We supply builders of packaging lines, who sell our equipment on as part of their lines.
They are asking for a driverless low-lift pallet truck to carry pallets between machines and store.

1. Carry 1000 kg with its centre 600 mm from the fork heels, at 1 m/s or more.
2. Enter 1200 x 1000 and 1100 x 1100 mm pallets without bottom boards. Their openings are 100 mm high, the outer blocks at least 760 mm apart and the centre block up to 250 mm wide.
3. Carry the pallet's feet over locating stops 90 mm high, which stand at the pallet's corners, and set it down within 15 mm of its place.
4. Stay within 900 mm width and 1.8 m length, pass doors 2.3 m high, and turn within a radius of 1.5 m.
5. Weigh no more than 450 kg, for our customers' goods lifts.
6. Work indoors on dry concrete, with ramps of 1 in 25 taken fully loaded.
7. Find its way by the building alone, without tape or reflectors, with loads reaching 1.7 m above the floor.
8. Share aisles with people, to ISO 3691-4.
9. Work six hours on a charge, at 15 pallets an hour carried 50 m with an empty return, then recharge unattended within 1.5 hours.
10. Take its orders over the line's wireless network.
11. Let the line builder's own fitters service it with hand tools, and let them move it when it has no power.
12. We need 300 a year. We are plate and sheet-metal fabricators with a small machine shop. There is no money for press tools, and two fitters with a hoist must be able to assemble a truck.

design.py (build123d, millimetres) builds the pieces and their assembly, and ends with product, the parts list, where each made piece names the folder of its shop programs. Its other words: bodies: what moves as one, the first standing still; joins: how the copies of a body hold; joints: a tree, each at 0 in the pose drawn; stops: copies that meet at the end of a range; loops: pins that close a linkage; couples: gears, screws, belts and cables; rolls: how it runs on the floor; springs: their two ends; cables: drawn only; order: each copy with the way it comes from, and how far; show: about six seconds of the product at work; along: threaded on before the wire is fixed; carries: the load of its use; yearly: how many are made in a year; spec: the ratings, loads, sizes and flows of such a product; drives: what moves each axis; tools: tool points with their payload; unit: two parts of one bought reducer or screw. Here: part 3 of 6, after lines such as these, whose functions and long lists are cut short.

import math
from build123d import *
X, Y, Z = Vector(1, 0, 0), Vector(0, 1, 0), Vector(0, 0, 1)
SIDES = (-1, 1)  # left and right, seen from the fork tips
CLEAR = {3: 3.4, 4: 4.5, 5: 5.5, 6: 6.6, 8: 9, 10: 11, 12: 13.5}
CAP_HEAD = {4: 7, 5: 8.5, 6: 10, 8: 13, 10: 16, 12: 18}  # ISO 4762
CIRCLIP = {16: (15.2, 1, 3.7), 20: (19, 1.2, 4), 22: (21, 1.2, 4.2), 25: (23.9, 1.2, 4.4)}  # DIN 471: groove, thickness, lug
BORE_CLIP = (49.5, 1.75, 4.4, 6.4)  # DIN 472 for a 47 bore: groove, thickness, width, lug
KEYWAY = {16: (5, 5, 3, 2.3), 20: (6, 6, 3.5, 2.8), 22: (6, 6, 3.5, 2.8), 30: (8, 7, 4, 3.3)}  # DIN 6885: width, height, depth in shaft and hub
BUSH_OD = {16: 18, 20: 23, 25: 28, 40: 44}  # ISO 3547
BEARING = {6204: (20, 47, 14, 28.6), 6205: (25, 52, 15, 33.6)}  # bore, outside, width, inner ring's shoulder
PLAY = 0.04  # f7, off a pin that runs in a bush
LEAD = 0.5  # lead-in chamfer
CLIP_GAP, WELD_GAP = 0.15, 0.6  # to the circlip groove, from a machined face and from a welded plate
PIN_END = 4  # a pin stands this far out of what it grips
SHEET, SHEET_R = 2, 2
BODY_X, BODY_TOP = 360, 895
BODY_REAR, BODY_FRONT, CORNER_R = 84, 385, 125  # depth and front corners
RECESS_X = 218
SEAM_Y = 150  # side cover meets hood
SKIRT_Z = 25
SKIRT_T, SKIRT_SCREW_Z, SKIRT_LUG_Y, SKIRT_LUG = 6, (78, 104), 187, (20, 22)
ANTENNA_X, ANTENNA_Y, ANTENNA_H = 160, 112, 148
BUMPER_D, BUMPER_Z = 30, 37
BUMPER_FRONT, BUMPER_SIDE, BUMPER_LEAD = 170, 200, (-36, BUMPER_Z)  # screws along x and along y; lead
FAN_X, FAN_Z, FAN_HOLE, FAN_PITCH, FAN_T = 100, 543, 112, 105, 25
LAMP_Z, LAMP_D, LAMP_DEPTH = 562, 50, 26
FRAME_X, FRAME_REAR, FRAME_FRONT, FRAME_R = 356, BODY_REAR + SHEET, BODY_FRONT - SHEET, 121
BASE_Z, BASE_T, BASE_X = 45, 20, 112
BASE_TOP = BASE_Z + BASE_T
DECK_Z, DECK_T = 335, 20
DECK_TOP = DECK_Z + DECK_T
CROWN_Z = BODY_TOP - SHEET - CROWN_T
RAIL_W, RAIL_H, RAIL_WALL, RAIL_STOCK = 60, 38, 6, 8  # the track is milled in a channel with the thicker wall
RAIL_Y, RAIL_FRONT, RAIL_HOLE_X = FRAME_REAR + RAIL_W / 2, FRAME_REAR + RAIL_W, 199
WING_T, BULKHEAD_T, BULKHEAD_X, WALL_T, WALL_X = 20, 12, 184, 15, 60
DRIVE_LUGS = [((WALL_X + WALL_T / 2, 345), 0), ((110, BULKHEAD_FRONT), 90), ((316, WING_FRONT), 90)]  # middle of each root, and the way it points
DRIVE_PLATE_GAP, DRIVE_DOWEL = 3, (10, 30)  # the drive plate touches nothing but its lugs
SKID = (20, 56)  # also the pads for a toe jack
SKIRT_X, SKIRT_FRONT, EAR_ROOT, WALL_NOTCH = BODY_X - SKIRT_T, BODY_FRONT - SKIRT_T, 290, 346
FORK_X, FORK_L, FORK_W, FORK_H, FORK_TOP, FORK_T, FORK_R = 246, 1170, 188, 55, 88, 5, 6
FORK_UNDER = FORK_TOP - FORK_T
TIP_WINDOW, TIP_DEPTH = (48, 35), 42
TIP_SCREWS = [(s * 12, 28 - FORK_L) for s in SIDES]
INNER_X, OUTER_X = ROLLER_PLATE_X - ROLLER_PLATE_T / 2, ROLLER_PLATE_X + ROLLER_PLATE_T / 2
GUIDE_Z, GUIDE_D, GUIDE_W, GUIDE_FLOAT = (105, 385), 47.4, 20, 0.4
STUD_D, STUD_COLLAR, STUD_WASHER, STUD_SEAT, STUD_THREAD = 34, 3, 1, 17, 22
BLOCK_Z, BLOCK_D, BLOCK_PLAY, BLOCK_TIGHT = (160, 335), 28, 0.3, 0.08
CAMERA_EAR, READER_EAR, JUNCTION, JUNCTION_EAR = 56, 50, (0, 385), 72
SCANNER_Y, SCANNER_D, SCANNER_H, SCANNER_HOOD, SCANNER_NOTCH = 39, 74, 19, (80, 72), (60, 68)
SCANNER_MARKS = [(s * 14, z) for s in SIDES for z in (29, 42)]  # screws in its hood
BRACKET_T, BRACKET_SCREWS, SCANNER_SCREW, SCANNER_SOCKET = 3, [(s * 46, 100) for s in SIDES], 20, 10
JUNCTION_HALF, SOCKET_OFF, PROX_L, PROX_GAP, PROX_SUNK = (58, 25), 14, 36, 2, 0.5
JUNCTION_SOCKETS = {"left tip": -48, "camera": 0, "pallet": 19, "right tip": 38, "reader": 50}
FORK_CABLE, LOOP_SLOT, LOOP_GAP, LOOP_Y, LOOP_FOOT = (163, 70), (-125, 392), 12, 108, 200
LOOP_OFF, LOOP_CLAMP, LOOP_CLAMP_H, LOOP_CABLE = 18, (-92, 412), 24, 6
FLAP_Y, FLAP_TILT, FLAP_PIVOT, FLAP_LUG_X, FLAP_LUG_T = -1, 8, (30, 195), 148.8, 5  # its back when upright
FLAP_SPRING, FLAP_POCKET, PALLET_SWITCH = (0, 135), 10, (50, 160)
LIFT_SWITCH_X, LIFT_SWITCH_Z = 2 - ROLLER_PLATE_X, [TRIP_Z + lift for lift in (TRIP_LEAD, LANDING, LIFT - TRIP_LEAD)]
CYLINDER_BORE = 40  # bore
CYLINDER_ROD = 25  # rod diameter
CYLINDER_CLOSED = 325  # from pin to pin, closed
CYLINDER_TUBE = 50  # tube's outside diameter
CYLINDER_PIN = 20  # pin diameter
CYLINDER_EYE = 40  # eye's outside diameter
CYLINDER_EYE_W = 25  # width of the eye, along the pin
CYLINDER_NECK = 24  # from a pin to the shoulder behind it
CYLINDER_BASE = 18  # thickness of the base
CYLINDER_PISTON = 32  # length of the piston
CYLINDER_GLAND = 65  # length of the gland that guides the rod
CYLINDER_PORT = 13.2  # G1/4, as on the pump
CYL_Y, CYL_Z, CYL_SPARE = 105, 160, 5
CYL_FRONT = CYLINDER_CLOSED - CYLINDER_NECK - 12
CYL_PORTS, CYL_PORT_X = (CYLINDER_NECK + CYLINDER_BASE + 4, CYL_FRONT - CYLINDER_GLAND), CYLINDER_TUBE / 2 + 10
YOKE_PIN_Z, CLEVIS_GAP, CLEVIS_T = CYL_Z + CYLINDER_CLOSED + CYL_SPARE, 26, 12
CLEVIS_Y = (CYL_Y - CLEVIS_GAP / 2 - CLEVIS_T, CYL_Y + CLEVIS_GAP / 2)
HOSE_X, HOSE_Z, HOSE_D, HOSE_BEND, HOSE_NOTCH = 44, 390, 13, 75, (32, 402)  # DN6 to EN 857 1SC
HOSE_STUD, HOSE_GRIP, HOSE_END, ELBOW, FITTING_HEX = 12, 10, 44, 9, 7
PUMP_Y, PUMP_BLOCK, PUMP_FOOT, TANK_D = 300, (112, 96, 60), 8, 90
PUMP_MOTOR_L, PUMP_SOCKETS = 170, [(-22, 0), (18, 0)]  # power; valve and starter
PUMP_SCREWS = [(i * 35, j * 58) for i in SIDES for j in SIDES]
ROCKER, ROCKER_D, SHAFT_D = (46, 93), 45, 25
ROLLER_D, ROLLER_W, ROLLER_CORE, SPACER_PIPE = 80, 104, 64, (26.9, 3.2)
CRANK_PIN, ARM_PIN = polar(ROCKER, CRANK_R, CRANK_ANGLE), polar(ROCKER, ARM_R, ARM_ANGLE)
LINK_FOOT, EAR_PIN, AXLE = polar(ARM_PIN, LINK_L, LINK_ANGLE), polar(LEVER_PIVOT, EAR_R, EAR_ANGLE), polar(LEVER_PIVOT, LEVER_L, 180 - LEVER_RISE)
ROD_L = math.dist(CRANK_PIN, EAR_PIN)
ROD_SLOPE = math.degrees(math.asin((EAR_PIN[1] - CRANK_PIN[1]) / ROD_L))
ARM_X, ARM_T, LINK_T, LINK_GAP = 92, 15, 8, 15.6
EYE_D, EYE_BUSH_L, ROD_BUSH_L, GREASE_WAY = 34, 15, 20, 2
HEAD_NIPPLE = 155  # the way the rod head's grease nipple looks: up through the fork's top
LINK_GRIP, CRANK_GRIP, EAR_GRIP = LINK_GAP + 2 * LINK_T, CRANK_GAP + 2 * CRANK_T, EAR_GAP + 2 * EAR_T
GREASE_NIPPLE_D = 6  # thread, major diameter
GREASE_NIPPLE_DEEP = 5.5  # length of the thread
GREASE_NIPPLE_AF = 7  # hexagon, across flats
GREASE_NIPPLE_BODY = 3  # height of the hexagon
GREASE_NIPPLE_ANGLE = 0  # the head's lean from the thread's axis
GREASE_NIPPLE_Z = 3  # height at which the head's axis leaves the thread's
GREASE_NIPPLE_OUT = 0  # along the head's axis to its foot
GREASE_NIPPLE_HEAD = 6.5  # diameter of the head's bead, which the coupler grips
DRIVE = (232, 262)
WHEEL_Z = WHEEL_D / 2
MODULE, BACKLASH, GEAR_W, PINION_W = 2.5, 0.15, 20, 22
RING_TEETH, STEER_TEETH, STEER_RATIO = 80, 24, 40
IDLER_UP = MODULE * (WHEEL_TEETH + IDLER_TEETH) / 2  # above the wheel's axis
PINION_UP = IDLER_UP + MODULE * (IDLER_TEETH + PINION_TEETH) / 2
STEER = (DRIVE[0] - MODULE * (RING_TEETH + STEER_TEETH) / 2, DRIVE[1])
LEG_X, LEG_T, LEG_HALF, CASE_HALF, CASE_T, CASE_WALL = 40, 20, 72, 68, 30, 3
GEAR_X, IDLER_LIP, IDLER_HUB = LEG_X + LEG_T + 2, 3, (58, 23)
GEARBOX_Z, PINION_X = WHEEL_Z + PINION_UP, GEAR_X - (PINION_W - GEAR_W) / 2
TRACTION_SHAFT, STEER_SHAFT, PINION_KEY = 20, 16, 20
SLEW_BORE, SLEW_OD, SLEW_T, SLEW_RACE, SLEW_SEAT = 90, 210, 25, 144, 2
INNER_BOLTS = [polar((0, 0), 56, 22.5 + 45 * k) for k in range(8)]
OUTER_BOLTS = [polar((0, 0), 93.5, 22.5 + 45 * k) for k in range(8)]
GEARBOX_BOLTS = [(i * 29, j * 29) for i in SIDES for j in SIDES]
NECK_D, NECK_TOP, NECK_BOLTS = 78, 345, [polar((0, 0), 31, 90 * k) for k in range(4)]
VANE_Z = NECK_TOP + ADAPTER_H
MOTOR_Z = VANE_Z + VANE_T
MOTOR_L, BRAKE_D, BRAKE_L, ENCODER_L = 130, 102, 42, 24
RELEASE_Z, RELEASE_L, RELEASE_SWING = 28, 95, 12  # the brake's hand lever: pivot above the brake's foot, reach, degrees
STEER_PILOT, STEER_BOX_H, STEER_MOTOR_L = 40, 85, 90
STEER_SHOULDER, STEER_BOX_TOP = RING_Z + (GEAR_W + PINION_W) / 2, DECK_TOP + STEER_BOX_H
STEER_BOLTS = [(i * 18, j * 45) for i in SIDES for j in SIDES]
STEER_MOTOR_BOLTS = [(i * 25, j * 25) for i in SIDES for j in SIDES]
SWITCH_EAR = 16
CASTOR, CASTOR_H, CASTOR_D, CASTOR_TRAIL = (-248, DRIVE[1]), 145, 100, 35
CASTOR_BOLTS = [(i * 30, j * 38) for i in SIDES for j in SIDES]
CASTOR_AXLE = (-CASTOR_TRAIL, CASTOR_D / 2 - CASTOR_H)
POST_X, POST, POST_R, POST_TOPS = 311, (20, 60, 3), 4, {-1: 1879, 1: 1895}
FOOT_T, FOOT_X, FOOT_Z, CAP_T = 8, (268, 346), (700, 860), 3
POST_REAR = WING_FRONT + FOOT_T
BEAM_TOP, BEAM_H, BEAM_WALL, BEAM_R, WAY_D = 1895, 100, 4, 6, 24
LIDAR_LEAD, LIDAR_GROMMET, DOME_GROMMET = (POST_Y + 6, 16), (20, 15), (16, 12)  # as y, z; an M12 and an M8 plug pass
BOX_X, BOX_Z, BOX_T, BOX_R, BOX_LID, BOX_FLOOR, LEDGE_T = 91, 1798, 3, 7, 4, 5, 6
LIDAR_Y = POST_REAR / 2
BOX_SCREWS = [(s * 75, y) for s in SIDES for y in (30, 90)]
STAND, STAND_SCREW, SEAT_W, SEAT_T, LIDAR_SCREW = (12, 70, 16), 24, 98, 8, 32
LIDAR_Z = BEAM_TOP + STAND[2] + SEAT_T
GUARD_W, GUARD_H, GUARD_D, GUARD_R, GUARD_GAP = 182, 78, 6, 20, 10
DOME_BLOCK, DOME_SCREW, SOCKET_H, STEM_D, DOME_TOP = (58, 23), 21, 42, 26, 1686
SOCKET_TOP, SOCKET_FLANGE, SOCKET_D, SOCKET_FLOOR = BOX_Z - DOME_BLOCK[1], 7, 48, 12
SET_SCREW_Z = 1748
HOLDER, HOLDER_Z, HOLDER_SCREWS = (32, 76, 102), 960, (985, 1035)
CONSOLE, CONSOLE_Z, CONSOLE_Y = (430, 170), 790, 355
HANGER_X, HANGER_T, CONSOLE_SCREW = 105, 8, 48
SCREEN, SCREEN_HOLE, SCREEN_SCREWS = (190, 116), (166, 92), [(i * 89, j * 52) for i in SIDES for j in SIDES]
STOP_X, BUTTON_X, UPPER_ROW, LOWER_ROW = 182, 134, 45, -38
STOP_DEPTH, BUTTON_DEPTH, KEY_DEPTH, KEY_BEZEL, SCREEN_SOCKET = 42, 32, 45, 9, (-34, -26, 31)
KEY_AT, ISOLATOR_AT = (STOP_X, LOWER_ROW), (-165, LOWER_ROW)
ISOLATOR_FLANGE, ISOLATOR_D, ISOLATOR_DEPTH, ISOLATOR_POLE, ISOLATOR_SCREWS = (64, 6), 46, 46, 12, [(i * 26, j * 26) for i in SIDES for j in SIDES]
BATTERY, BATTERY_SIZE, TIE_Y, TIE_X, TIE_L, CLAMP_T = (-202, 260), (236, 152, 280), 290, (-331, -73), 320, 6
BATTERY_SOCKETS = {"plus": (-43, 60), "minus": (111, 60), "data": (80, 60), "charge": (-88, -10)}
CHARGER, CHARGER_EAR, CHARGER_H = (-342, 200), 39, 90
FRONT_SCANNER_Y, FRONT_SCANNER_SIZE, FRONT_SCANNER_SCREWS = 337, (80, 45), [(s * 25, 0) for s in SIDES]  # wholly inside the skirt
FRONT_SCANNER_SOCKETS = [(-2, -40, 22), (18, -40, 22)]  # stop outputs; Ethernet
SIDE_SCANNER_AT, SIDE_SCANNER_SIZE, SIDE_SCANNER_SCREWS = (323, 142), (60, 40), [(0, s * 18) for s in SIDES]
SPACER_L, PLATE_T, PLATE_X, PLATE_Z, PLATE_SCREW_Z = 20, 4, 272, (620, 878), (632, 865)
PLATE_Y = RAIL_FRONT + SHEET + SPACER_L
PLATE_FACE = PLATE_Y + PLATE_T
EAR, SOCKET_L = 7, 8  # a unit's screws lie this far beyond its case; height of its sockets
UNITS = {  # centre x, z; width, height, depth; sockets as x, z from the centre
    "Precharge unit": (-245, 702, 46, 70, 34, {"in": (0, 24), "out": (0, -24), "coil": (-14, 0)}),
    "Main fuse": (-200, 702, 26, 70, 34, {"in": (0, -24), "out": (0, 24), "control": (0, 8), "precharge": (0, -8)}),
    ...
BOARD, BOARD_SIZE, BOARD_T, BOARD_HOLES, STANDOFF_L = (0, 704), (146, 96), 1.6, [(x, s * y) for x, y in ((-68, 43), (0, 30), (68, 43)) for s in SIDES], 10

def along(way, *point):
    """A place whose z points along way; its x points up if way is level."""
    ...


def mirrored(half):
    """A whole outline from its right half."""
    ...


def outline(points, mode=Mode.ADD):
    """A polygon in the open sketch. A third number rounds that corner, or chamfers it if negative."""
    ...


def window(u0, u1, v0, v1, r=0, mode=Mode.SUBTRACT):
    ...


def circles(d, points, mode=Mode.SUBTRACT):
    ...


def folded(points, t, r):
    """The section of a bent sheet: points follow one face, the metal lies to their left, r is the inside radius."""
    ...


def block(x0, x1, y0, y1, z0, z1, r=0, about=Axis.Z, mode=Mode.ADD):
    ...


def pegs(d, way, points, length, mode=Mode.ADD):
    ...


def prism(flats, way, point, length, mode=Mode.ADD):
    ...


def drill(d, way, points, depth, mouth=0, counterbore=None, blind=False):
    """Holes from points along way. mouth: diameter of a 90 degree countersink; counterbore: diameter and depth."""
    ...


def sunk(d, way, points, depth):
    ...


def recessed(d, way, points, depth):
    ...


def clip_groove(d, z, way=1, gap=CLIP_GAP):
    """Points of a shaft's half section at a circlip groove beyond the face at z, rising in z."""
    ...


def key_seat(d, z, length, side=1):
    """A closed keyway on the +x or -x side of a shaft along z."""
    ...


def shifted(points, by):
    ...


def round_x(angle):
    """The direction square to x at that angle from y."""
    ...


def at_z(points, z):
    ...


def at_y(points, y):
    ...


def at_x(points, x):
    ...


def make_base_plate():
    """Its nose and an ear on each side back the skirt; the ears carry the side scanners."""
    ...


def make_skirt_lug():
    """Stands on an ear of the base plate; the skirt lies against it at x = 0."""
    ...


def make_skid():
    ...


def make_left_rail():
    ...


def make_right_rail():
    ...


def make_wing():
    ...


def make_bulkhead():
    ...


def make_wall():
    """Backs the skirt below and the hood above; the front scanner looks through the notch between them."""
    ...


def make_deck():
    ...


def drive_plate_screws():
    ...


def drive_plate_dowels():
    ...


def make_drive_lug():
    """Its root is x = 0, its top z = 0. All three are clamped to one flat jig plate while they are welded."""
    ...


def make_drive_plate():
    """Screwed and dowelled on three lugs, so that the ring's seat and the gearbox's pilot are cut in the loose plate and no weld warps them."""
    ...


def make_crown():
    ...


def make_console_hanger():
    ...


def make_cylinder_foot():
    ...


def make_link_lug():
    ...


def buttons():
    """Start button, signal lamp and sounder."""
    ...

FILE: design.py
def make_beam_cap():
    with BuildPart() as cap:
        with BuildSketch(Plane.YZ):
            RectangleRounded(POST[1], BEAM_H, BEAM_R)
            Circle(WAY_D / 2 + 3, mode=Mode.SUBTRACT)
        extrude(amount=CAP_T)
    return cap.part


def make_box_wall():
    with BuildPart() as wall:
        with BuildSketch():
            folded([(-BOX_X, POST_REAR), (-BOX_X, 0), (BOX_X, 0), (BOX_X, POST_REAR)], BOX_T, BOX_R)
        extrude(amount=BEAM_TOP - BOX_LID - BOX_Z)
    return wall.part


def dome_screws():
    return [(i * DOME_SCREW, j * DOME_SCREW) for i in SIDES for j in SIDES]


def make_box_floor():
    with BuildPart() as floor:
        with BuildSketch():
            outline(mirrored([(BOX_X - BOX_T, BOX_T, BOX_R), (BOX_X - BOX_T, POST_REAR)]))
            circles(DOME_GROMMET[0], [(0, LIDAR_Y)])
        extrude(amount=BOX_FLOOR)
        drill(5, Z, at_z(shifted(dome_screws(), (0, LIDAR_Y)), 0), BOX_FLOOR)
    return floor.part


def make_box_ledge():
    reach = BOX_X - BOX_T - BOX_SCREWS[-1][0]
    with BuildPart() as ledge:
        with BuildSketch():
            window(-reach, reach, 14, POST_REAR - 6, mode=Mode.ADD)
        extrude(amount=LEDGE_T)
        drill(4, -Z, [(0, y, LEDGE_T) for x, y in BOX_SCREWS[:2]], LEDGE_T)
    return ledge.part


def make_box_lid():
    with BuildPart() as lid:
        with BuildSketch():
            outline(mirrored([(BOX_X, 0, BOX_R + BOX_T), (BOX_X, POST_REAR)]))
            circles(CLEAR[5], [(0, LIDAR_Y + s * STAND_SCREW) for s in SIDES])
        extrude(amount=BOX_LID)
        sunk(4, -Z, at_z(BOX_SCREWS, BOX_LID), BOX_LID)
    return lid.part


def make_lidar_stand():
    with BuildPart() as stand:
        Box(*STAND, align=(Align.CENTER, Align.CENTER, Align.MIN))
        drill(CLEAR[5], Z, [(0, s * STAND_SCREW, 0) for s in SIDES], STAND[2])
    return stand.part


def lidar_screws():
    return [(i * LIDAR_SCREW, j * LIDAR_SCREW) for i in SIDES for j in SIDES]


def make_lidar_seat():
    with BuildPart() as seat:
        with BuildSketch():
            RectangleRounded(SEAT_W, SEAT_W, 20)
        extrude(amount=SEAT_T)
        drill(5, Z, [(0, s * STAND_SCREW, 0) for s in SIDES], SEAT_T)
        sunk(5, Z, at_z(lidar_screws(), 0), SEAT_T)
    return seat.part


def make_lidar_guard():
    w, h = (GUARD_W - GUARD_D) / 2, GUARD_H - GUARD_D
    with BuildPart() as guard:
        with BuildLine(Plane.XZ) as path:
            FilletPolyline(*mirrored([(GUARD_GAP / 2, 0), (w, 0), (w, h)]), radius=GUARD_R)
        with BuildSketch(Plane.YZ.offset(GUARD_GAP / 2)):
            Circle(GUARD_D / 2)
        sweep(path=path.line)
    return guard.part


def make_dome_block():
    with BuildPart() as spacer:
        Box(DOME_BLOCK[0], *DOME_BLOCK, align=(Align.CENTER, Align.CENTER, Align.MIN))
        drill(CLEAR[5], Z, at_z(dome_screws(), 0), DOME_BLOCK[1])
        drill(20, Z, [(0, 0, 0)], DOME_BLOCK[1])
    return spacer.part


def make_dome_socket():
    with BuildPart() as socket:
        with BuildSketch(Plane.XZ):
            outline([(6, 0), (6, -SOCKET_FLOOR), (STEM_D / 2, -SOCKET_FLOOR), (STEM_D / 2, -SOCKET_H, -LEAD), (SOCKET_D / 2, -SOCKET_H, -1), (SOCKET_D / 2, -SOCKET_FLANGE), (45, -SOCKET_FLANGE, -1), (45, 0, -LEAD)])
        revolve(axis=Axis.Z)
        drill(CLEAR[5], -Z, at_z(dome_screws(), 0), SOCKET_FLANGE)
        drill(6, -Y, [(0, SOCKET_D / 2, SET_SCREW_Z - SOCKET_TOP)], SOCKET_D / 2)
    return socket.part


def make_dome_stem():
    """Swivels in the socket to aim the sensor; the set screw bears in its groove."""
    r, top, groove = (STEM_D - PLAY) / 2, SOCKET_TOP - SOCKET_FLOOR - DOME_TOP, SET_SCREW_Z - DOME_TOP
    with BuildPart() as stem:
        with BuildSketch(Plane.XZ):
            outline([(8, 0), (19, 0, -LEAD), (19, 26, -2), (r, 26), (r, groove - 3.5), (11.5, groove - 3.5), (11.5, groove + 3.5), (r, groove + 3.5), (r, top, -1), (7, top), (7, 16), (8, 16)])  # M16
        revolve(axis=Axis.Z)
    return stem.part


def make_pendant_holder():
    w, d, h = HOLDER
    with BuildPart() as holder:
        block(0, w, -d / 2, d / 2, 0, h, 3)
        block(4, w - 2.5, 2.5 - d / 2, d / 2 - 2.5, 3, h, 1, mode=Mode.SUBTRACT)
        block(w - 3, w, 12 - d / 2, d / 2 - 12, 14, h + 10, 6, Axis.X, Mode.SUBTRACT)  # leaves the buttons free
        sunk(3, -X, [(4, 14, z - HOLDER_Z) for z in HOLDER_SCREWS], 4)
    return holder.part


# ---------------------------------------------------------------- standard parts


def make_turned(points):
    with BuildPart() as part:
        with BuildSketch(Plane.XZ):
            outline(points)
        revolve(axis=Axis.Z)
    return part.part


def make_screw(d, length, head, top, key):
    with BuildPart() as screw:
        with BuildSketch(Plane.XZ):
            outline([(0, -length), (d / 2, -length, -0.5), *head, (0, top)])
        revolve(axis=Axis.Z)
        prism(key, -Z, (0, 0, top), 0.35 * d, Mode.SUBTRACT)
    return screw.part


def make_cap_screw(d, length):
    return make_screw(d, length, [(d / 2, 0), (CAP_HEAD[d] / 2, 0), (CAP_HEAD[d] / 2, d, -0.08 * d)], d, 0.8 * d)


def make_button_screw(d, length):
    r, h = (10.5 if d == 6 else 1.9 * d) / 2, 0.55 * d
    return make_screw(d, length, [(d / 2, 0), (r, 0), (r, 0.15 * h), (0.8 * r, 0.65 * h), (0.45 * r, h)], h, 0.6 * d)


def make_flat_screw(d, length):
    return make_screw(d, length, [(d / 2, -0.62 * d), (1.12 * d, 0)], 0, 0.6 * d)


def make_hex_bolt(d, length, flats, head):
    with BuildPart() as bolt:
        add(make_threaded_rod(d, length))
        prism(flats, Z, (0, 0, 0), head)
    return bolt.part


def make_set_screw(d, length):
    return make_screw(d, length, [(d / 2, 0)], 0, 0.5 * d)


def make_shoulder_screw():
    return make_screw(6, 11, [(3, 0), (3.99, 0), (3.99, 20), (6.5, 20), (6.5, 25.5, -0.5)], 25.5, 4)


def make_nut(d, flats, h, collar=0, flange=0):
    with BuildPart() as nut:
        prism(flats, Z, (0, 0, 0), h)
        if collar:
            pegs(flats - 1.5, Z, [(0, 0, h)], collar)
        if flange:
            pegs(flange, Z, [(0, 0, 0)], 1)
        drill(d, Z, [(0, 0, 0)], h + collar)
    return nut.part


def make_ring(bore, outside, h):
    return make_turned([(bore / 2, 0), (outside / 2, 0), (outside / 2, h), (bore / 2, h)])


def make_dowel(d, length):
    return make_turned([(0, 0), (d / 2, 0, -0.6), (d / 2, length, -0.6), (0, length)])


def make_circlip(d):
    floor, t, lug = CIRCLIP[d]
    with BuildPart() as clip:
        with BuildSketch():
            with Locations((0, 0.5)):
                Circle(floor / 2 + 2)
            window(-5.5, 5.5, 0.5 - floor / 2 - lug, -floor / 4, 1.5, Mode.ADD)
            Circle(floor / 2, mode=Mode.SUBTRACT)
            window(-1.7, 1.7, -floor, 0)
        extrude(amount=t)
    return clip.part


def make_bore_clip():
    groove, t, width, lug = BORE_CLIP
    with BuildPart() as clip:
        with BuildSketch():
            Circle(groove / 2)
            with Locations((0, -0.2 * width)):
                Circle(groove / 2 - 0.8 * width, mode=Mode.SUBTRACT)
            window(-8.5, 8.5, 2 - groove / 2, lug - groove / 2, 1, Mode.ADD)
            window(-3.6, 3.6, -groove, 0)
        extrude(amount=t)
    return clip.part


def make_key(d, length):
    width, height, _, _ = KEYWAY[d]
    with BuildPart() as key:
        with BuildSketch():
            SlotOverall(length, width)
        extrude(amount=height)
    return key.part


def make_bush(d, length):
    return make_turned([(d / 2, 0), (BUSH_OD[d] / 2, 0, -0.4), (BUSH_OD[d] / 2, length, -0.4), (d / 2, length)])


def make_flanged_bush(d):
    return make_turned([(d / 2, -20), (BUSH_OD[d] / 2, -20, -0.4), (BUSH_OD[d] / 2, 0), (d / 2 + 5, 0), (d / 2 + 5, 1.5), (d / 2, 1.5, -0.5)])


def make_inner_ring(size):
    bore, _, width, shoulder = BEARING[size]
    return make_ring(bore, shoulder, width)


def make_outer_ring(size):
    _, outside, width, shoulder = BEARING[size]
    return make_turned([(shoulder / 2 + 0.3, 0), (outside / 2, 0, -0.3), (outside / 2, width, -0.3), (shoulder / 2 + 0.3, width)])


def make_rivet():
    return make_turned([(0, -4.8), (1.6, -4.4), (2.6, -3), (1.5, -3), (1.5, 0), (2.6, 0), (1.6, 1.4), (0, 1.8)])


def make_weld_stud():
    return make_turned([(0, 0), (3.25, 0), (3.25, 1), (2.5, 1), (2.5, 30, -0.5), (0, 30)])


def make_threaded_rod(d, length):
    return make_turned([(0, -length), (d / 2, -length, -0.6), (d / 2, 0), (0, 0)])


def make_plate_standoff():
    with BuildPart() as standoff:
        prism(10, Z, (0, 0, 0), SPACER_L)
        pegs(6, -Z, [(0, 0, 0)], 8)
        drill(6, -Z, [(0, 0, SPACER_L)], 12)
    return standoff.part


def make_grommet(hole, bore, t):
    r = hole / 2
    return make_turned([(bore / 2, -2, 0.5), (r - 0.3, -2), (r + 0.9, -0.4), (r + 0.9, 0), (r, 0), (r, t), (r + 2, t), (r + 2, t + 2, 1), (bore / 2, t + 2, 0.5)])


def make_clinch_nut():
    return make_turned([(2, -0.9), (2.7, -0.9), (2.7, 0), (3.95, 0), (3.95, 2), (2, 2)])


def loop_ways(way, start, length):
    """The two cables of the carriage loop lie one above the other."""
    drill(LOOP_CABLE, way, [start + Z * s * LOOP_GAP / 2 for s in SIDES], length)


def make_loop_gland():
    """M25, along y, with a two-hole insert; its shoulder lies at y = 0."""
    with BuildPart() as gland:
        pegs(25, -Y, [(0, 0, 0)], 9)
        prism(30, Y, (0, 0, 0), 24)
        pegs(26, Y, [(0, 24, 0)], 6)
        loop_ways(Y, Y * -9, 39)
    return gland.part


def make_loop_clamp():
    """Its screw is the origin."""
    drop = LOOP_SLOT[1] - LOOP_CLAMP[1]
    with BuildPart() as clamp:
        block(-6, 6, -LOOP_CLAMP_H, 0, drop - 12, 6, 2, Axis.Y)
        loop_ways(X, Vector(-6, -LOOP_OFF, drop), 12)
        drill(CLEAR[4], -Y, [(0, 0, 0)], LOOP_CLAMP_H)
    return clamp.part


def make_shaft_cap():
    return make_turned([(0, -8), (4.15, -8, -0.5), (4.15, 0), (9, 0), (9, 6, 2), (0, 6)])


def make_grease_nipple_nipple():
    lean = math.radians(GREASE_NIPPLE_ANGLE)
    along = (math.sin(lean), 0, math.cos(lean))
    with BuildPart() as nipple:
        Cylinder(GREASE_NIPPLE_D / 2, GREASE_NIPPLE_DEEP, align=(Align.CENTER, Align.CENTER, Align.MAX))
        chamfer(nipple.edges().group_by(Axis.Z)[0], 0.6)
        with BuildSketch():
            RegularPolygon(GREASE_NIPPLE_AF / 2, 6, major_radius=False, rotation=30)  # a flat faces +x
        extrude(amount=GREASE_NIPPLE_BODY)
        with BuildSketch(Plane(origin=(0, 0, GREASE_NIPPLE_Z), x_dir=(along[2], 0, -along[0]), z_dir=(0, -1, 0))):  # half the head
            f = GREASE_NIPPLE_OUT
            Polygon((0, 0), (3, 0), (3, f), (2.45, f + 1.4), (2.45, f + 2.8), (GREASE_NIPPLE_HEAD / 2, f + 3.8), (GREASE_NIPPLE_HEAD / 2, f + 4.9), (1.6, f + 7.5), (0, f + 7.5), align=None)
        revolve(axis=Axis((0, 0, GREASE_NIPPLE_Z), along))
        with Locations(Plane(origin=(0, 0, GREASE_NIPPLE_Z), x_dir=(along[2], 0, -along[0]), z_dir=along).offset(GREASE_NIPPLE_OUT + 7.5)):
            Cylinder(1, 1, mode=Mode.SUBTRACT)
            with Locations((0, 0, -0.9)):
                Sphere(0.9)  # the ball that closes it
        with Locations((0, 0, -GREASE_NIPPLE_DEEP)):
            Cylinder(1.25, GREASE_NIPPLE_DEEP + GREASE_NIPPLE_Z, align=(Align.CENTER, Align.CENTER, Align.MIN), mode=Mode.SUBTRACT)
    return nipple.part


# ---------------------------------------------------------------- bought drive units


def make_slew_outer():
    with BuildPart() as ring:
        add(make_turned([(SLEW_RACE / 2 + 0.2, 0), (SLEW_OD / 2, 0, -1), (SLEW_OD / 2, SLEW_T, -0.5), (SLEW_RACE / 2 + 0.2, SLEW_T)]))
        drill(8, Z, at_z(OUTER_BOLTS, 0), SLEW_T)
    return ring.part


def make_slew_inner():
    with BuildPart() as ring:
        add(make_turned([(SLEW_BORE / 2, 0, -1), (SLEW_RACE / 2, 0), (SLEW_RACE / 2, SLEW_T), (SLEW_BORE / 2, SLEW_T, -1)]))
        recessed(8, -Z, at_z(INNER_BOLTS, SLEW_T), SLEW_T)
    return ring.part


def make_traction_gearbox():
    top = NECK_TOP - GEARBOX_Z
    with BuildPart() as case:
        block(2 - LEG_X, LEG_X, -40, 40, -40, 40, 5, Axis.X)
        pegs(50, X, [(LEG_X, 0, 0)], 12)
        pegs(NECK_D, Z, [(1, 0, 30)], 10)
        pegs(NECK_D, Z, [(0, 0, 40)], top - 40)
        drill(24.06, -X, [(LEG_X + 12, 0, 0)], LEG_X + 32)
        drill(16.06, -Z, [(0, 0, top)], top, counterbore=(30.06, 46))
        drill(6, -X, at_x(GEARBOX_BOLTS, LEG_X), 15)
        drill(6, -Z, at_z(NECK_BOLTS, top), 15)
    return case.part


def make_steering_gearbox():
    with BuildPart() as case:
        block(-31, 31, -54, 54, 0, 10, 8)
        pegs(STEER_PILOT, -Z, [(0, 0, 0)], DECK_TOP - STEER_SHOULDER - 6)
        pegs(60, Z, [(0, 0, 10)], STEER_BOX_H - 25)
        block(-31, 31, -31, 31, STEER_BOX_H - 15, STEER_BOX_H, 4)
        drill(20.06, -Z, [(0, 0, STEER_BOX_H)], 2 * STEER_BOX_H)
        drill(24.06, -Z, [(0, 0, STEER_BOX_H)], 36, counterbore=(50, 3.5))
        drill(CLEAR[6], Z, at_z(STEER_BOLTS, 0), 10)
        drill(5, -Z, at_z(STEER_MOTOR_BOLTS, STEER_BOX_H), 15)
    return case.part


def make_gearbox_output(d, inside):
    r = d / 2
    with BuildPart() as shaft:
        add(make_turned([(0, -inside), (r + 2, -inside), (r + 2, 0), (r, 0), *clip_groove(d, PINION_W), (r, PINION_W + 3, -LEAD), (0, PINION_W + 3)]))
        key_seat(d, PINION_W / 2, PINION_KEY)
    return shaft.part


def make_gearbox_input(outside, sleeve, length, shaft, depth):
    """The keyed hub that takes the motor's shaft, with the sun shaft below it."""
    with BuildPart() as hub:
        add(make_turned([(0, -length), (8, -length), (8, -sleeve), (outside / 2, -sleeve), (outside / 2, 0), (shaft / 2, 0, -LEAD), (shaft / 2, -depth), (0, -depth)]))
        block(0, shaft / 2 + 2.6, -2.5, 2.5, -depth, 0, mode=Mode.SUBTRACT)
    return hub.part


def make_stator(flange, body, length, pilot, shaft, bolts, bolt):
    with BuildPart() as stator:
        block(-flange / 2, flange / 2, -flange / 2, flange / 2, 0, 10, flange / 9)
        pegs(pilot[0], -Z, [(0, 0, 0)], pilot[1])
        fins = [p for z in range(22, length - 20, 12) for p in ((body / 2, z), (body / 2 - 3, z), (body / 2 - 3, z + 5), (body / 2, z + 5))]
        add(make_turned([(0, 10), (body / 2, 10), *fins, (body / 2, length, -2), (0, length)]))
        drill(shaft + 0.06, Z, [(0, 0, -pilot[1])], length + pilot[1])
        pegs(0.55 * body + 1, Z, [(0, 0, 16)], length - 32, Mode.SUBTRACT)
        drill(CLEAR[bolt], Z, at_z(bolts, 0), 10)
    return stator.part


def make_rotor(body, length, shaft, out, tail):
    with BuildPart() as rotor:
        drum = 0.55 * body / 2
        add(make_turned([(0, -out), (shaft / 2, -out, -LEAD), (shaft / 2, 16.3), (drum, 16.3), (drum, length - 16.3), (shaft / 2, length - 16.3), (shaft / 2, length + tail), (0, length + tail)]))
        block(0, shaft / 2 + 2.3, -2.5, 2.5, 2 - out, 22 - out)  # its key
    return rotor.part


def make_brake():
    r = BRAKE_D / 2
    with BuildPart() as brake:
        add(make_turned([(9.6, 0), (r, 0), (r, 8), (r - 7, 8), (r - 7, 14), (r, 14), (r, BRAKE_L, -2), (9.6, BRAKE_L)]))
        for s in SIDES:
            drill(8.1, -s * Y, [(0, s * r, RELEASE_Z)], 8)
    return brake.part


def make_brake_lever():
    """Hand release, along x from its pivots. Lifted, it draws the armature off the disc and latches."""
    r = BRAKE_D / 2 + 3
    with BuildPart() as lever:
        with BuildSketch():
            Circle(r + 4)
            Circle(r, mode=Mode.SUBTRACT)
            window(-BRAKE_D, -8, -BRAKE_D, BRAKE_D)
        extrude(amount=6, both=True)
        for s in SIDES:
            pegs(8, -s * Y, [(0, s * (r + 2), 0)], 12.9)
        add(along(X, 0, 0, 0) * make_turned([(0, r + 2), (4, r + 2), (4, RELEASE_L - 22), (8, RELEASE_L - 22, 2), (8, RELEASE_L, 5), (0, RELEASE_L)]))
    return lever.part


def make_encoder(outside, shaft, sockets):
    with BuildPart() as encoder:
        add(make_turned([(shaft / 2 + 0.1, 0), (outside / 2, 0), (outside / 2, ENCODER_L, 3), (0, ENCODER_L), (0, 12), (shaft / 2 + 0.1, 12)]))
        pegs(14, Z, at_z(sockets, ENCODER_L), SOCKET_L)
    return encoder.part


def cylinder_eye(x, way):
    pegs(CYLINDER_EYE, Y, [(x, -CYLINDER_EYE_W / 2, 0)], CYLINDER_EYE_W)
    block(*sorted((x, x + way * CYLINDER_NECK)), -CYLINDER_EYE_W / 2, CYLINDER_EYE_W / 2, -0.4 * CYLINDER_EYE, 0.4 * CYLINDER_EYE)
    drill(CYLINDER_PIN + 0.2, Y, [(x, -CYLINDER_EYE_W / 2, 0)], CYLINDER_EYE_W)


def make_cylinder_barrel():
    """Along x from its rear pin; the ports face +z."""
    r, floor, gland = CYLINDER_TUBE / 2, CYLINDER_NECK + CYLINDER_BASE, CYL_PORTS[1]
    with BuildPart() as barrel:
        with BuildSketch():
            outline([(CYLINDER_NECK, 0), (CYL_FRONT, 0), (CYL_FRONT, r, -2), (CYL_FRONT - 8.5, r), (CYL_FRONT - 8.5, r - 1), (CYL_FRONT - 10, r - 1), (CYL_FRONT - 10, r), (CYLINDER_NECK, r, -2)])
        revolve(axis=Axis.X)
        pegs(CYLINDER_PORT + 8, Z, [(x, 0, 0) for x in CYL_PORTS], CYL_PORT_X)
        drill(6, -Z, [(x, 0, CYL_PORT_X) for x in CYL_PORTS], CYL_PORT_X, counterbore=(CYLINDER_PORT, 12))
        drill(CYLINDER_BORE, X, [(floor, 0, 0)], gland - floor)
        drill(CYLINDER_ROD + 0.1, X, [(gland, 0, 0)], CYLINDER_GLAND)
        cylinder_eye(0, 1)
    return barrel.part


def make_cylinder_rod():
    tail = CYLINDER_NECK + CYLINDER_BASE
    with BuildPart() as rod:
        pegs(CYLINDER_BORE - 0.1, X, [(tail, 0, 0)], CYLINDER_PISTON)
        pegs(CYLINDER_ROD, X, [(tail, 0, 0)], CYLINDER_CLOSED - CYLINDER_NECK + 2 - tail)
        cylinder_eye(CYLINDER_CLOSED, -1)
    return rod.part


def make_elbow():
    """Its outlet points up."""
    reach = HOSE_X - CYL_PORT_X
    with BuildPart() as elbow:
        pegs(CYLINDER_PORT, -X, [(0, 0, 0)], 10)
        block(0, 2 * reach, -ELBOW, ELBOW, -ELBOW, ELBOW, 2, Axis.X)
        pegs(CYLINDER_PORT, Z, [(reach, 0, ELBOW)], HOSE_STUD)
        drill(6, X, [(-10, 0, 0)], 13 + reach)
        drill(5, Z, [(reach, 0, 0)], ELBOW + HOSE_STUD)
    return elbow.part


def make_port_fitting(stud, bore):
    with BuildPart() as fitting:
        pegs(CYLINDER_PORT, Z, [(0, 0, -10)], 10 + FITTING_HEX + stud)
        prism(19, Z, (0, 0, 0), FITTING_HEX)
        drill(bore, Z, [(0, 0, -10)], 10 + FITTING_HEX + stud)
    return fitting.part


def make_hose_end():
    """Swivel nut and crimped ferrule; the nut's rim lies at z = 0."""
    with BuildPart() as end:
        prism(19, Z, (0, 0, 0), 15)
        add(make_turned([(0, 15), (6, 15), (6, 18), (9, 18, -1), (9, HOSE_END, -1), (0, HOSE_END)]))
        drill(5, Z, [(0, 0, 0)], HOSE_END, counterbore=(CYLINDER_PORT, HOSE_GRIP))
    return end.part


def make_pump_manifold():
    w, d, h = PUMP_BLOCK
    with BuildPart() as manifold:
        block(-w / 2, w / 2, -d / 2, d / 2, 0, h, 3)
        block(-46, 46, -68, 68, 0, PUMP_FOOT, 6)
        pegs(28, Y, [(0, d / 2, 36)], 26)  # lowering valve
        pegs(14, Y, [(0, d / 2 + 26, 36)], 5)  # its knob sets the load down without power
        prism(19, -Y, (-12, -d / 2, 36), 14)  # relief valve
        pegs(16, Z, [(-46, 38, h)], 18)  # filler with breather
        drill(CLEAR[8], Z, at_z(PUMP_SCREWS, 0), PUMP_FOOT)
        drill(6, Y, [(HOSE_X, -d / 2, HOSE_Z - DECK_TOP)], 30, counterbore=(CYLINDER_PORT, 12))
    return manifold.part


def make_pump_motor():
    with BuildPart() as motor:
        add(make_turned([(0, 0), (46, 0), (46, 16), (44, 16), (44, PUMP_MOTOR_L - 30), (46, PUMP_MOTOR_L - 30), (46, PUMP_MOTOR_L, 6), (0, PUMP_MOTOR_L)]))
        pegs(16, Z, at_z(PUMP_SOCKETS, PUMP_MOTOR_L), SOCKET_L)
    return motor.part


def make_oil_tank():
    r = TANK_D / 2
    return make_turned([(0, -150), (r, -150, 12), (r, 0), (r - 2.5, 0), (r - 2.5, -147.5, 9.5), (0, -147.5)])


def make_castor_plate():
    with BuildPart() as plate:
        block(-42, 42, -50, 50, -10, 0, 8)
        pegs(76, -Z, [(0, 0, -10)], 10)
        drill(30.1, Z, [(0, 0, -20)], 14)
        drill(8, -Z, at_z(CASTOR_BOLTS, 0), 10)
    return plate.part


def make_castor_fork():
    with BuildPart() as fork:
        add(make_turned([(0, -32), (37, -32, -2), (37, -20.1), (15, -20.1), (15, -7), (0, -7)]))
        with BuildSketch(Plane.YZ):
            outline([(-34, -32), (CASTOR_AXLE[0] - 20, CASTOR_AXLE[1] - 18, 15), (CASTOR_AXLE[0] + 16, CASTOR_AXLE[1] - 18, 15), (34, -32)])
            circles(20.1, [CASTOR_AXLE])
        extrude(amount=6, both=True)
    return fork.part


def make_castor_wheels():
    half = [(10, 6.2), (CASTOR_D / 2, 6.2, 3), (CASTOR_D / 2, 40, 3), (38, 40), (36, 34), (0, 34)]
    return make_turned([*half, *((r, -z, *rest) for r, z, *rest in reversed(half))])


def make_fan_frame():
    with BuildPart() as frame:
        with BuildSketch():
            RectangleRounded(120, 120, 6)
            Circle(57.8, mode=Mode.SUBTRACT)
            with GridLocations(FAN_PITCH, FAN_PITCH, 2, 2):
                Circle(2.15, mode=Mode.SUBTRACT)
        extrude(amount=FAN_T)
        with BuildSketch():
            Circle(34)
            with PolarLocations(46, 6, start_angle=30):
                Rectangle(26, 14)
        extrude(amount=3.4)
        pegs(10, Z, [(0, 0, 3.4)], 14)
    return frame.part


def make_fan_rotor():
    with BuildPart() as rotor:
        add(make_turned([(5.05, 3.6), (33, 3.6), (33, FAN_T - 1, 3), (0, FAN_T - 1), (0, 18), (5.05, 18)]))
        with Locations((0, 0, 14)), PolarLocations(42.5, 7):
            Box(25, 28, 1.4, rotation=(38, 0, 0))
    return rotor.part


# ---------------------------------------------------------------- bought sensors and controls


def make_lidar_body():
    with BuildPart() as body:
        block(-52, 52, -50, 50, 0, 33, 26)
        fillet(body.edges().filter_by(Plane.XY), 3)
        block(-2, 2, -50, -48, 0, 33, mode=Mode.SUBTRACT)  # seam of its case
        drill(10, Y, [(s * 20, -50, 16) for s in SIDES], 2, mouth=12)  # a dimple on each side of the seam
        pegs(12, Y, [(0, 50, LIDAR_LEAD[1])], SOCKET_L)  # M12 socket
        drill(5, Z, at_z(lidar_screws(), 0), 12)
    return body.part


def make_lidar_collar():
    with BuildPart() as collar:
        add(make_turned([(0, 33), (50, 33), (50, 47, 2), (38, 55), (38, 57), (0, 57)]))
        pegs(4, -Y, [(0, -48, 38)], 2.5)  # status light
    return collar.part


def make_lidar_window():
    return make_turned([(0, 57), (34, 57), (31, 104), (0, 104)])


def make_lidar_cap():
    return make_turned([(0, 104), (38, 104, 2), (38, 110, 3), (18, 116, 40), (0, 116)])


def make_dome_base():
    return make_turned([(0, -15), (45, -15), (45, 0, -1), (8, 0), (8, 12, -1), (4, 12), (4, 12 + SOCKET_L), (0, 12 + SOCKET_L)])  # an M8 socket stands on its stud


def make_dome():
    return make_turned([(0, -50), (45, -50, 30), (45, -15), (0, -15)])


def make_antenna():
    return make_turned([(0, -12), (3.175, -12), (3.175, 0), (6, 0), (6, 32), (5, 33), (6.5, 36), (5.5, 44), (3.5, 58), (3.5, ANTENNA_H, 2), (0, ANTENNA_H)])


def make_pendant():
    with BuildPart() as pendant:
        block(4.2, HOLDER[0] - 2.7, 2.7 - HOLDER[1] / 2, HOLDER[1] / 2 - 2.7, 0, 160, 4)
        pegs(6, Z, [(9, -20, 160)], 7)
        pegs(12, X, [(HOLDER[0] - 2.7, s * 13, z) for s in SIDES for z in (30, 54, 78, 116, 138)], 2)  # membrane keys
    return pendant.part


def make_low_scanner():
    with BuildPart() as body:
        add(make_turned([(0, -SCANNER_H), (SCANNER_D / 2, -SCANNER_H, 5), (SCANNER_D / 2, 0), (0, 0)]))
        pegs(10, X, [(0, 0, -SCANNER_SOCKET)], SCANNER_D / 2 + SOCKET_L)
        drill(4, -Z, [(s * SCANNER_SCREW, 0, 0) for s in SIDES], 10)
    return body.part


def make_low_scanner_hood():
    wide, deep = (size / 2 for size in SCANNER_HOOD)
    marks = [(x, -deep, z - BASE_TOP) for x, z in SCANNER_MARKS]
    with BuildPart() as hood:
        block(-wide, wide, -deep, deep, SKIRT_Z - BASE_TOP, -SCANNER_H, 20)
        drill(5, Y, marks, 1.5)
        pegs(4, Y, marks, 1.5)
    return hood.part


def make_front_scanner():
    half, high = FRONT_SCANNER_SIZE[0] / 2, FRONT_SCANNER_SIZE[1]
    with BuildPart() as body:
        block(-half, half, -half, half, 0, high, 10)
        pegs(14, -Y, FRONT_SCANNER_SOCKETS, SOCKET_L)
        drill(6, Z, at_z(FRONT_SCANNER_SCREWS, 0), 15)
    return body.part


def make_scanner_hood(d, h):
    """The beam leaves at half its height."""
    return make_turned([(0, 0), (d / 2 - 4, 0), (d / 2, h - 7), (d / 2, h, 3), (0, h)])


def make_side_scanner():
    half, high = SIDE_SCANNER_SIZE[0] / 2, SIDE_SCANNER_SIZE[1]
    with BuildPart() as body:
        block(-half, half, -half, half, 0, high, 25)
        pegs(10, -X, [(-half, 0, high / 2)], SOCKET_L)
        drill(5, Z, at_z(SIDE_SCANNER_SCREWS, 0), 14)
    return body.part


def make_tip_sensor():
    (w, h), front = TIP_WINDOW, 1 - FORK_L
    with BuildPart() as sensor:
        block(1 - w / 2, w / 2 - 1, front, front + TIP_DEPTH, 1 - h, 0, 3, Axis.Y)
        block(2 - w / 2, w / 2 - 2, front, front + 2, -19, -3, mode=Mode.SUBTRACT)
        pegs(8, Y, [(0, front + TIP_DEPTH, FORK_CABLE[1] - FORK_UNDER)], 6)
        drill(4, -Z, at_z(TIP_SCREWS, 0), 10)
    return sensor.part


def make_tip_lens():
    with BuildPart() as lens:
        block(2 - TIP_WINDOW[0] / 2, TIP_WINDOW[0] / 2 - 2, 1 - FORK_L, 3 - FORK_L, -19, -3)
    return lens.part


def make_camera():
    with BuildPart() as camera:
        block(-47, 47, -46, 0, -14, 14, 6, Axis.Y)
        block(-CAMERA_EAR - 7, CAMERA_EAR + 7, -3, 0, -8, 8, 3, Axis.Y)
        drill(9, Y, [(x, -46, 0) for x in (-38, 12, 36)], 3, mouth=14)
        drill(5, Y, [(-14, -46, z) for z in (-4, 5)], 2)
        pegs(9, Z, [(0, -SOCKET_OFF, 14)], SOCKET_L)
        drill(CLEAR[4], Y, [(s * CAMERA_EAR, -3, 0) for s in SIDES], 3)
    return camera.part


def make_reader():
    with BuildPart() as reader:
        with BuildSketch(Plane.XZ.offset(3)):
            outline([(-16, -15), (23, -15), (23, 30, 3), (-16, 30, 20)])
        extrude(amount=35)
        block(-16, 23, -38, -37, -8, -5, mode=Mode.SUBTRACT)
        pegs(10, -X, [(-16, -SOCKET_OFF, 0)], SOCKET_L)
    return reader.part


def make_reader_base():
    with BuildPart() as base:
        block(-20, 23, -3, 0, -READER_EAR - 7, READER_EAR + 7, 4, Axis.Y)
        drill(CLEAR[4], Y, [(0, -3, s * READER_EAR) for s in SIDES], 3)
    return base.part


def make_junction_box():
    with BuildPart() as box:
        block(-JUNCTION_HALF[0], JUNCTION_HALF[0], -28, 0, -JUNCTION_HALF[1], JUNCTION_HALF[1], 4, Axis.Y)
        block(-JUNCTION_EAR - 7, JUNCTION_EAR + 7, -3, 0, -8, 8, 3, Axis.Y)
        pegs(10, -Z, [(x, -SOCKET_OFF, -JUNCTION_HALF[1]) for x in JUNCTION_SOCKETS.values()], SOCKET_L)
        pegs(11, -X, [(-JUNCTION_HALF[0], -LOOP_OFF, LOOP_SLOT[1] - JUNCTION[1] + s * LOOP_GAP / 2) for s in SIDES], SOCKET_L)
        drill(CLEAR[4], Y, [(s * JUNCTION_EAR, -3, 0) for s in SIDES], 3)
    return box.part


def make_prox():
    return make_turned([(0, 0), (6, 0, -0.5), (6, PROX_L - 5), (4, PROX_L - 5), (4, PROX_L), (0, PROX_L)])


def make_steering_switch():
    with BuildPart() as switch:
        block(-10, 10, -7, 7, 0, VANE_Z - DECK_TOP - PROX_GAP, 2)
        block(-SWITCH_EAR - 5, 0, -6, 6, 0, 4, 2)
        drill(CLEAR[4], Z, [(-SWITCH_EAR, 0, 0)], 4)
    return switch.part


def make_panel_device(bezel, height, depth):
    """Its collar seats on the panel at z = 0; the M22 barrel goes through."""
    return make_turned([(0, -depth), (11, -depth, -1), (11, 0), (bezel / 2, 0), (bezel / 2, height, 2), (0.3 * bezel, height), (0.28 * bezel, height - 2), (0.2 * bezel, height - 2), (0.1 * bezel, height), (0, height)])

def make_stop_body():
    return make_turned([(0, -STOP_DEPTH), (11, -STOP_DEPTH, -1), (11, 0), (14.75, 0), (14.75, 11, 1.2), (9.15, 11), (9.15, -2), (0, -2)])


def make_stop_head():
    return make_turned([(0, 4), (9, 4), (9, 20), (20, 20, 1.5), (20, 39, 9), (0, 39)])


def make_screen():
    with BuildPart() as screen:
        block(-SCREEN[0] / 2, SCREEN[0] / 2, 0, 5, -SCREEN[1] / 2, SCREEN[1] / 2, 4, Axis.Y)
        block(1 - SCREEN_HOLE[0] / 2, SCREEN_HOLE[0] / 2 - 1, -26, 0, 1 - SCREEN_HOLE[1] / 2, SCREEN_HOLE[1] / 2 - 1, 3, Axis.Y)
        block(-77, 77, 4, 5, -43, 43, mode=Mode.SUBTRACT)
        pegs(10, -Y, [SCREEN_SOCKET], SOCKET_L)
        drill(CLEAR[4], Y, at_y(SCREEN_SCREWS, 0), 5)
    return screen.part


def make_screen_glass():
    with BuildPart() as glass:
        block(-77, 77, 4, 5, -43, 43)
    return glass.part


def make_bumper():
    with BuildPart() as bumper:
        with BuildLine() as path:
            FilletPolyline(*mirrored([(BODY_X, SEAM_Y + 4), (BODY_X, BODY_FRONT)]), radius=CORNER_R)
        with BuildSketch(Plane.XZ.offset(-SEAM_Y - 4)):
            circles(BUMPER_D, [(BODY_X + BUMPER_D / 2, 0)], Mode.ADD)
            window(BODY_X, BODY_X + BUMPER_D / 2, SKIRT_Z - BUMPER_Z, 10, mode=Mode.ADD)
            window(BODY_X - 1, BODY_X, -BUMPER_D, BUMPER_D)
        sweep(path=path.line)
        for s in SIDES:  # its aluminium carrier is tapped
            drill(5, s * X, [(s * BODY_X, BUMPER_SIDE, 0)], 12)
            drill(5, Y, [(s * BUMPER_FRONT, BODY_FRONT, 0)], 12)
    return bumper.part


def make_battery():
    w, d, h = BATTERY_SIZE
    with BuildPart() as battery:
        block(-w / 2, w / 2, -d / 2, d / 2, 0, h, 6)
        for s in SIDES:  # hand grips
            block(s * w / 2 - 14, s * w / 2 + 14, -45, 10, h - 60, h - 35, 6, Axis.X, Mode.SUBTRACT)
        pegs(13, Z, at_z(BATTERY_SOCKETS.values(), h), SOCKET_L)
    return battery.part


def make_charger_block():
    with BuildPart() as charger:
        block(-13, 13, -30, 30, 0, CHARGER_H, 2)
        block(-8, 13, -CHARGER_EAR - 7, CHARGER_EAR + 7, 0, 6, 3)
        pegs(14, Z, [(0, 0, CHARGER_H)], SOCKET_L)
        drill(CLEAR[6], Z, [(0, s * CHARGER_EAR, 0) for s in SIDES], 6)
    return charger.part


def make_charger_pad():
    with BuildPart() as pad:
        block(-15, -13, -24, 24, -12, 12, 3, Axis.X)
    return pad.part


def make_unit(name, fins=0):
    """A cased unit on the electrical plate, with a keyed socket for each lead."""
    _, _, w, h, d, sockets = UNITS[name]
    with BuildPart() as unit:
        block(-w / 2, w / 2, 0, d, -h / 2, h / 2, 3, Axis.Y)
        block(-10, 10, 0, 3, -h / 2 - EAR - 6, h / 2 + EAR + 6, 3, Axis.Y)
        for k in range(fins):
            for s in SIDES:
                block(s * w / 2 - 5, s * w / 2 + 5, 7 + 8 * k, 11 + 8 * k, -h / 2, h / 2, mode=Mode.SUBTRACT)
        pegs(12, Y, at_y(sockets.values(), d), SOCKET_L)
        drill(CLEAR[4], Y, [(0, 0, s * (h / 2 + EAR)) for s in SIDES], 3)
    return unit.part


def make_isolator():
    """Its flange seats on the console at z = 0; both poles are at the back."""
    half, top = ISOLATOR_FLANGE[0] / 2, ISOLATOR_FLANGE[1]
    with BuildPart() as case:
        block(-half, half, -half, half, 0, top, 5)
        pegs(ISOLATOR_D, -Z, [(0, 0, 0)], ISOLATOR_DEPTH)
        pegs(14, -Z, [(0, s * ISOLATOR_POLE, -ISOLATOR_DEPTH) for s in SIDES], SOCKET_L)
        add(Pos(0, 0, top) * make_spindle(0.05), mode=Mode.SUBTRACT)
        drill(CLEAR[4], Z, at_z(ISOLATOR_SCREWS, 0), top)
    return case.part


def make_spindle(play=0):
    """What turns inside a rotary switch, below z = 0."""
    return make_turned([(0, -20 - 2 * play), (8 + play, -20 - 2 * play), (8 + play, 2 * play - 10), (4 + play, 2 * play - 10), (4 + play, 0), (0, 0)])


def make_isolator_knob():
    with BuildPart() as knob:
        add(make_spindle())
        pegs(40, Z, [(0, 0, 0)], 6)
        block(-24, 24, -5, 5, 2, 22, 3)
        drill(7, Y, [(16, -5, 14)], 10)  # for a padlock
    return knob.part


def make_key_switch():
    with BuildPart() as switch:
        add(make_turned([(0, -KEY_DEPTH), (11, -KEY_DEPTH, -1), (11, 0), (15, 0), (15, KEY_BEZEL, -1.5), (0, KEY_BEZEL)]))
        add(Pos(0, 0, KEY_BEZEL) * make_spindle(0.05), mode=Mode.SUBTRACT)
    return switch.part


def make_switch_key():
    with BuildPart() as key:
        add(make_spindle())
        pegs(19, Z, [(0, 0, 0)], 1)
        block(-4, 4, -1, 1, 1, 8)
        block(-12, 12, -1, 1, 7, 27, 7, Axis.Y)
    return key.part


# ---------------------------------------------------------------- places


def each_side(x, y=0, z=0):
    return [Pos(s * x, y, z) for s in SIDES]


def facing(way, points):
    return [along(way, *p) for p in points]


def turned_round(y):
    """Left and right of a plate that is drawn on the right."""
    return [Pos(0, y, 0) * Rot(0, 0, turn) for turn in (180, 0)]


def arms(xs, centre, angle):
    return [Pos(x, *centre) * Rot(angle, 0, 0) for x in xs]


def clips(pins, grip, d):
    """For each pin, the circlip at its far end and the one at its near end."""
    return [pin * Pos(0, 0, z) for pin in pins for z in (-grip / 2 - WELD_GAP - CIRCLIP[d][1], grip / 2 + WELD_GAP)]


def across(x, centre):
    """A pin's place on each side, pointing outward."""
    return [along(s * X, s * x, *centre) for s in SIDES]


def about_forks(offset):
    return [s * FORK_X + t * offset for s in SIDES for t in SIDES]


def eye_bushes(pin):
    """Two in each eye, on either side of its grease way."""
    return [along(t * X, s * FORK_X + t * GREASE_WAY / 2, *pin) for s in SIDES for t in SIDES]


def key_on(shaft, d, z):
    return shaft * along(X, d / 2 - KEYWAY[d][2], 0, z)


CYLINDER_PINS = [along(-Y, 0, CYL_Y, z) for z in (CYL_Z, YOKE_PIN_Z)]
LINK_PINS = [along(s * X, s * ARM_X, *p) for s in SIDES for p in (LINK_FOOT, ARM_PIN)]
SHAFT = along(X, 0, *ROCKER)
RODS = [Pos(s * FORK_X, *CRANK_PIN) * Rot(-ROD_SLOPE, 0, 0) for s in SIDES]  # at the eye bolt; the rod runs along -y
EYE_BOLTS, ROD_HEADS = [p * Rot(-90, 0, 0) for p in RODS], [p * Pos(0, -ROD_L, 0) for p in RODS]
NIPPLES = [p for pin, head in zip(across(FORK_X, CRANK_PIN), ROD_HEADS) for p in (pin * along(-Z, 0, 0, -CRANK_GRIP / 2 - PIN_END), head * along(round_x(HEAD_NIPPLE), *round_x(HEAD_NIPPLE) * EYE_D / 2))]
GUIDES = [along(s * X, s * OUTER_X, RAIL_Y, z) for s in SIDES for z in GUIDE_Z]
GUIDE_ROLLERS = [p * Pos(0, 0, STUD_COLLAR + GUIDE_FLOAT / 2) for p in GUIDES]
BLOCKS = [along(s * X, s * OUTER_X, RAIL_Y, z) for s in SIDES for z in BLOCK_Z]
FLAP = Pos(0, *FLAP_PIVOT) * Rot(-FLAP_TILT, 0, 0) * Pos(0, *FLAP_PIVOT).inverse()
HOSE_ENDS = [Pos(HOSE_X, CYL_Y, CYL_Z + CYL_PORTS[0] + ELBOW + HOSE_STUD - HOSE_GRIP), along(-Y, HOSE_X, PUMP_Y - PUMP_BLOCK[1] / 2 - FITTING_HEX - HOSE_STUD + HOSE_GRIP, HOSE_Z)]
SIDE_SCANNERS = [Pos(s * SIDE_SCANNER_AT[0], SIDE_SCANNER_AT[1], BASE_TOP) * Rot(0, 0, 90 - 90 * s) for s in SIDES]
ROLLERS = across(FORK_X, AXLE)
ROLLER_BEARINGS = [roller * Pos(0, 0, z) for roller in ROLLERS for z in (-ROLLER_W / 2, ROLLER_W / 2 - BEARING[6204][2])]
STEERED = Pos(*DRIVE, 0)
WHEEL = along(X, *DRIVE, WHEEL_Z)
WHEEL_BEARINGS = [WHEEL * Pos(0, 0, z) for z in (-LEG_X - BEARING[6205][2], LEG_X)]
IDLER = WHEEL * Pos(IDLER_UP, 0, 0)
IDLER_BEARING = IDLER * Pos(0, 0, GEAR_X + IDLER_LIP)
PINIONS = [WHEEL * Pos(PINION_UP, 0, PINION_X), along(-Z, *STEER, STEER_SHOULDER) * Rot(0, 0, 180 / STEER_TEETH)]
TRACTION_MOTOR, STEER_MOTOR = Pos(*DRIVE, MOTOR_Z), Pos(*STEER, STEER_BOX_TOP)
BRAKE_LEVER = TRACTION_MOTOR * Pos(0, 0, MOTOR_L + RELEASE_Z)
PUMP = Pos(0, PUMP_Y, DECK_TOP)
FANS = [along(Y, s * FAN_X, RAIL_FRONT + SHEET, FAN_Z) for s in SIDES]
PROXES = [along(Y, LIFT_SWITCH_X, RAIL_FRONT - RAIL_WALL + PROX_GAP, z) for z in LIFT_SWITCH_Z] + [along(Y, PALLET_SWITCH[0], PROX_SUNK, PALLET_SWITCH[1])]
CONSOLE_FACE = CONSOLE_Y + SHEET
BUTTONS = [along(Y, x, CONSOLE_FACE, CONSOLE_Z + z) for x, z in buttons()]
STOPS = [along(Y, s * STOP_X, CONSOLE_FACE, CONSOLE_Z + UPPER_ROW) for s in SIDES]
KEY_SWITCH, MAIN_SWITCH = (along(Y, x, CONSOLE_FACE, CONSOLE_Z + z) for x, z in (KEY_AT, ISOLATOR_AT))
KEY, KNOB = KEY_SWITCH * Pos(0, 0, KEY_BEZEL), MAIN_SWITCH * Pos(0, 0, ISOLATOR_FLANGE[1])
LAMP = along(-Y, 0, RAIL_FRONT, LAMP_Z)
LIDAR = Pos(0, LIDAR_Y, LIDAR_Z)
BOARD_Y = PLATE_Y + STANDOFF_L
PLATE_SCREWS = [(s * RAIL_HOLE_X, z) for s in SIDES for z in PLATE_SCREW_Z]
TIES = [(x, TIE_Y) for x in TIE_X]


def unit(name, fins=0):
    return Pos(UNITS[name][0], PLATE_FACE, UNITS[name][1]) * make_unit(name, fins)


def copies(part, places):
    return [place * part for place in places]


if __name__ == "__main__":
    assembly = Compound(children=[
        Pos(0, 0, BASE_Z) * make_base_plate(),  # Base plate-1
        *copies(make_skid(), each_side(FRAME_X - SKID[0] / 2, RAIL_Y, SKIRT_Z)),  # Skid
        *copies(make_skirt_lug(), [Pos(s * SKIRT_X, SKIRT_LUG_Y, 0) * Rot(0, 0, 90 - 90 * s) for s in SIDES]),  # Skirt lug
        Pos(-RECESS_X, RAIL_Y, 0) * make_left_rail(),  # Left rail-1
        Pos(RECESS_X, RAIL_Y, 0) * make_right_rail(),  # Right rail-1
        *copies(make_wing(), turned_round(FRAME_REAR + WING_T / 2)),  # Wing
        Pos(0, RAIL_FRONT, 0) * make_bulkhead(),  # Bulkhead-1
        *copies(make_wall(), each_side(WALL_X)),  # Wall
        Pos(0, 0, DECK_Z) * make_deck(),  # Deck-1
        *copies(make_drive_lug(), [Pos(*root, DECK_Z) * Rot(0, 0, turn) for root, turn in DRIVE_LUGS]),  # Drive lug
        Pos(0, 0, DECK_Z) * make_drive_plate(),  # Drive plate-1
        *copies(make_dowel(*DRIVE_DOWEL), [Pos(*p, DECK_Z - DRIVE_DOWEL[1] / 2) for p in drive_plate_dowels()]),  # Drive plate dowel
        *copies(make_cap_screw(12, 40), [Pos(*p, DECK_TOP) for p in drive_plate_screws()]),  # Drive plate screw
        Pos(0, 0, CROWN_Z) * make_crown(),  # Crown-1
        *copies(make_console_hanger(), each_side(HANGER_X, CONSOLE_Y)),  # Console hanger
        *copies(make_cylinder_foot(), [Pos(0, y, CYL_Z) for y in CLEVIS_Y]),  # Cylinder foot
        *copies(make_link_lug(), each_side(ARM_X, *LINK_FOOT)),  # Link lug
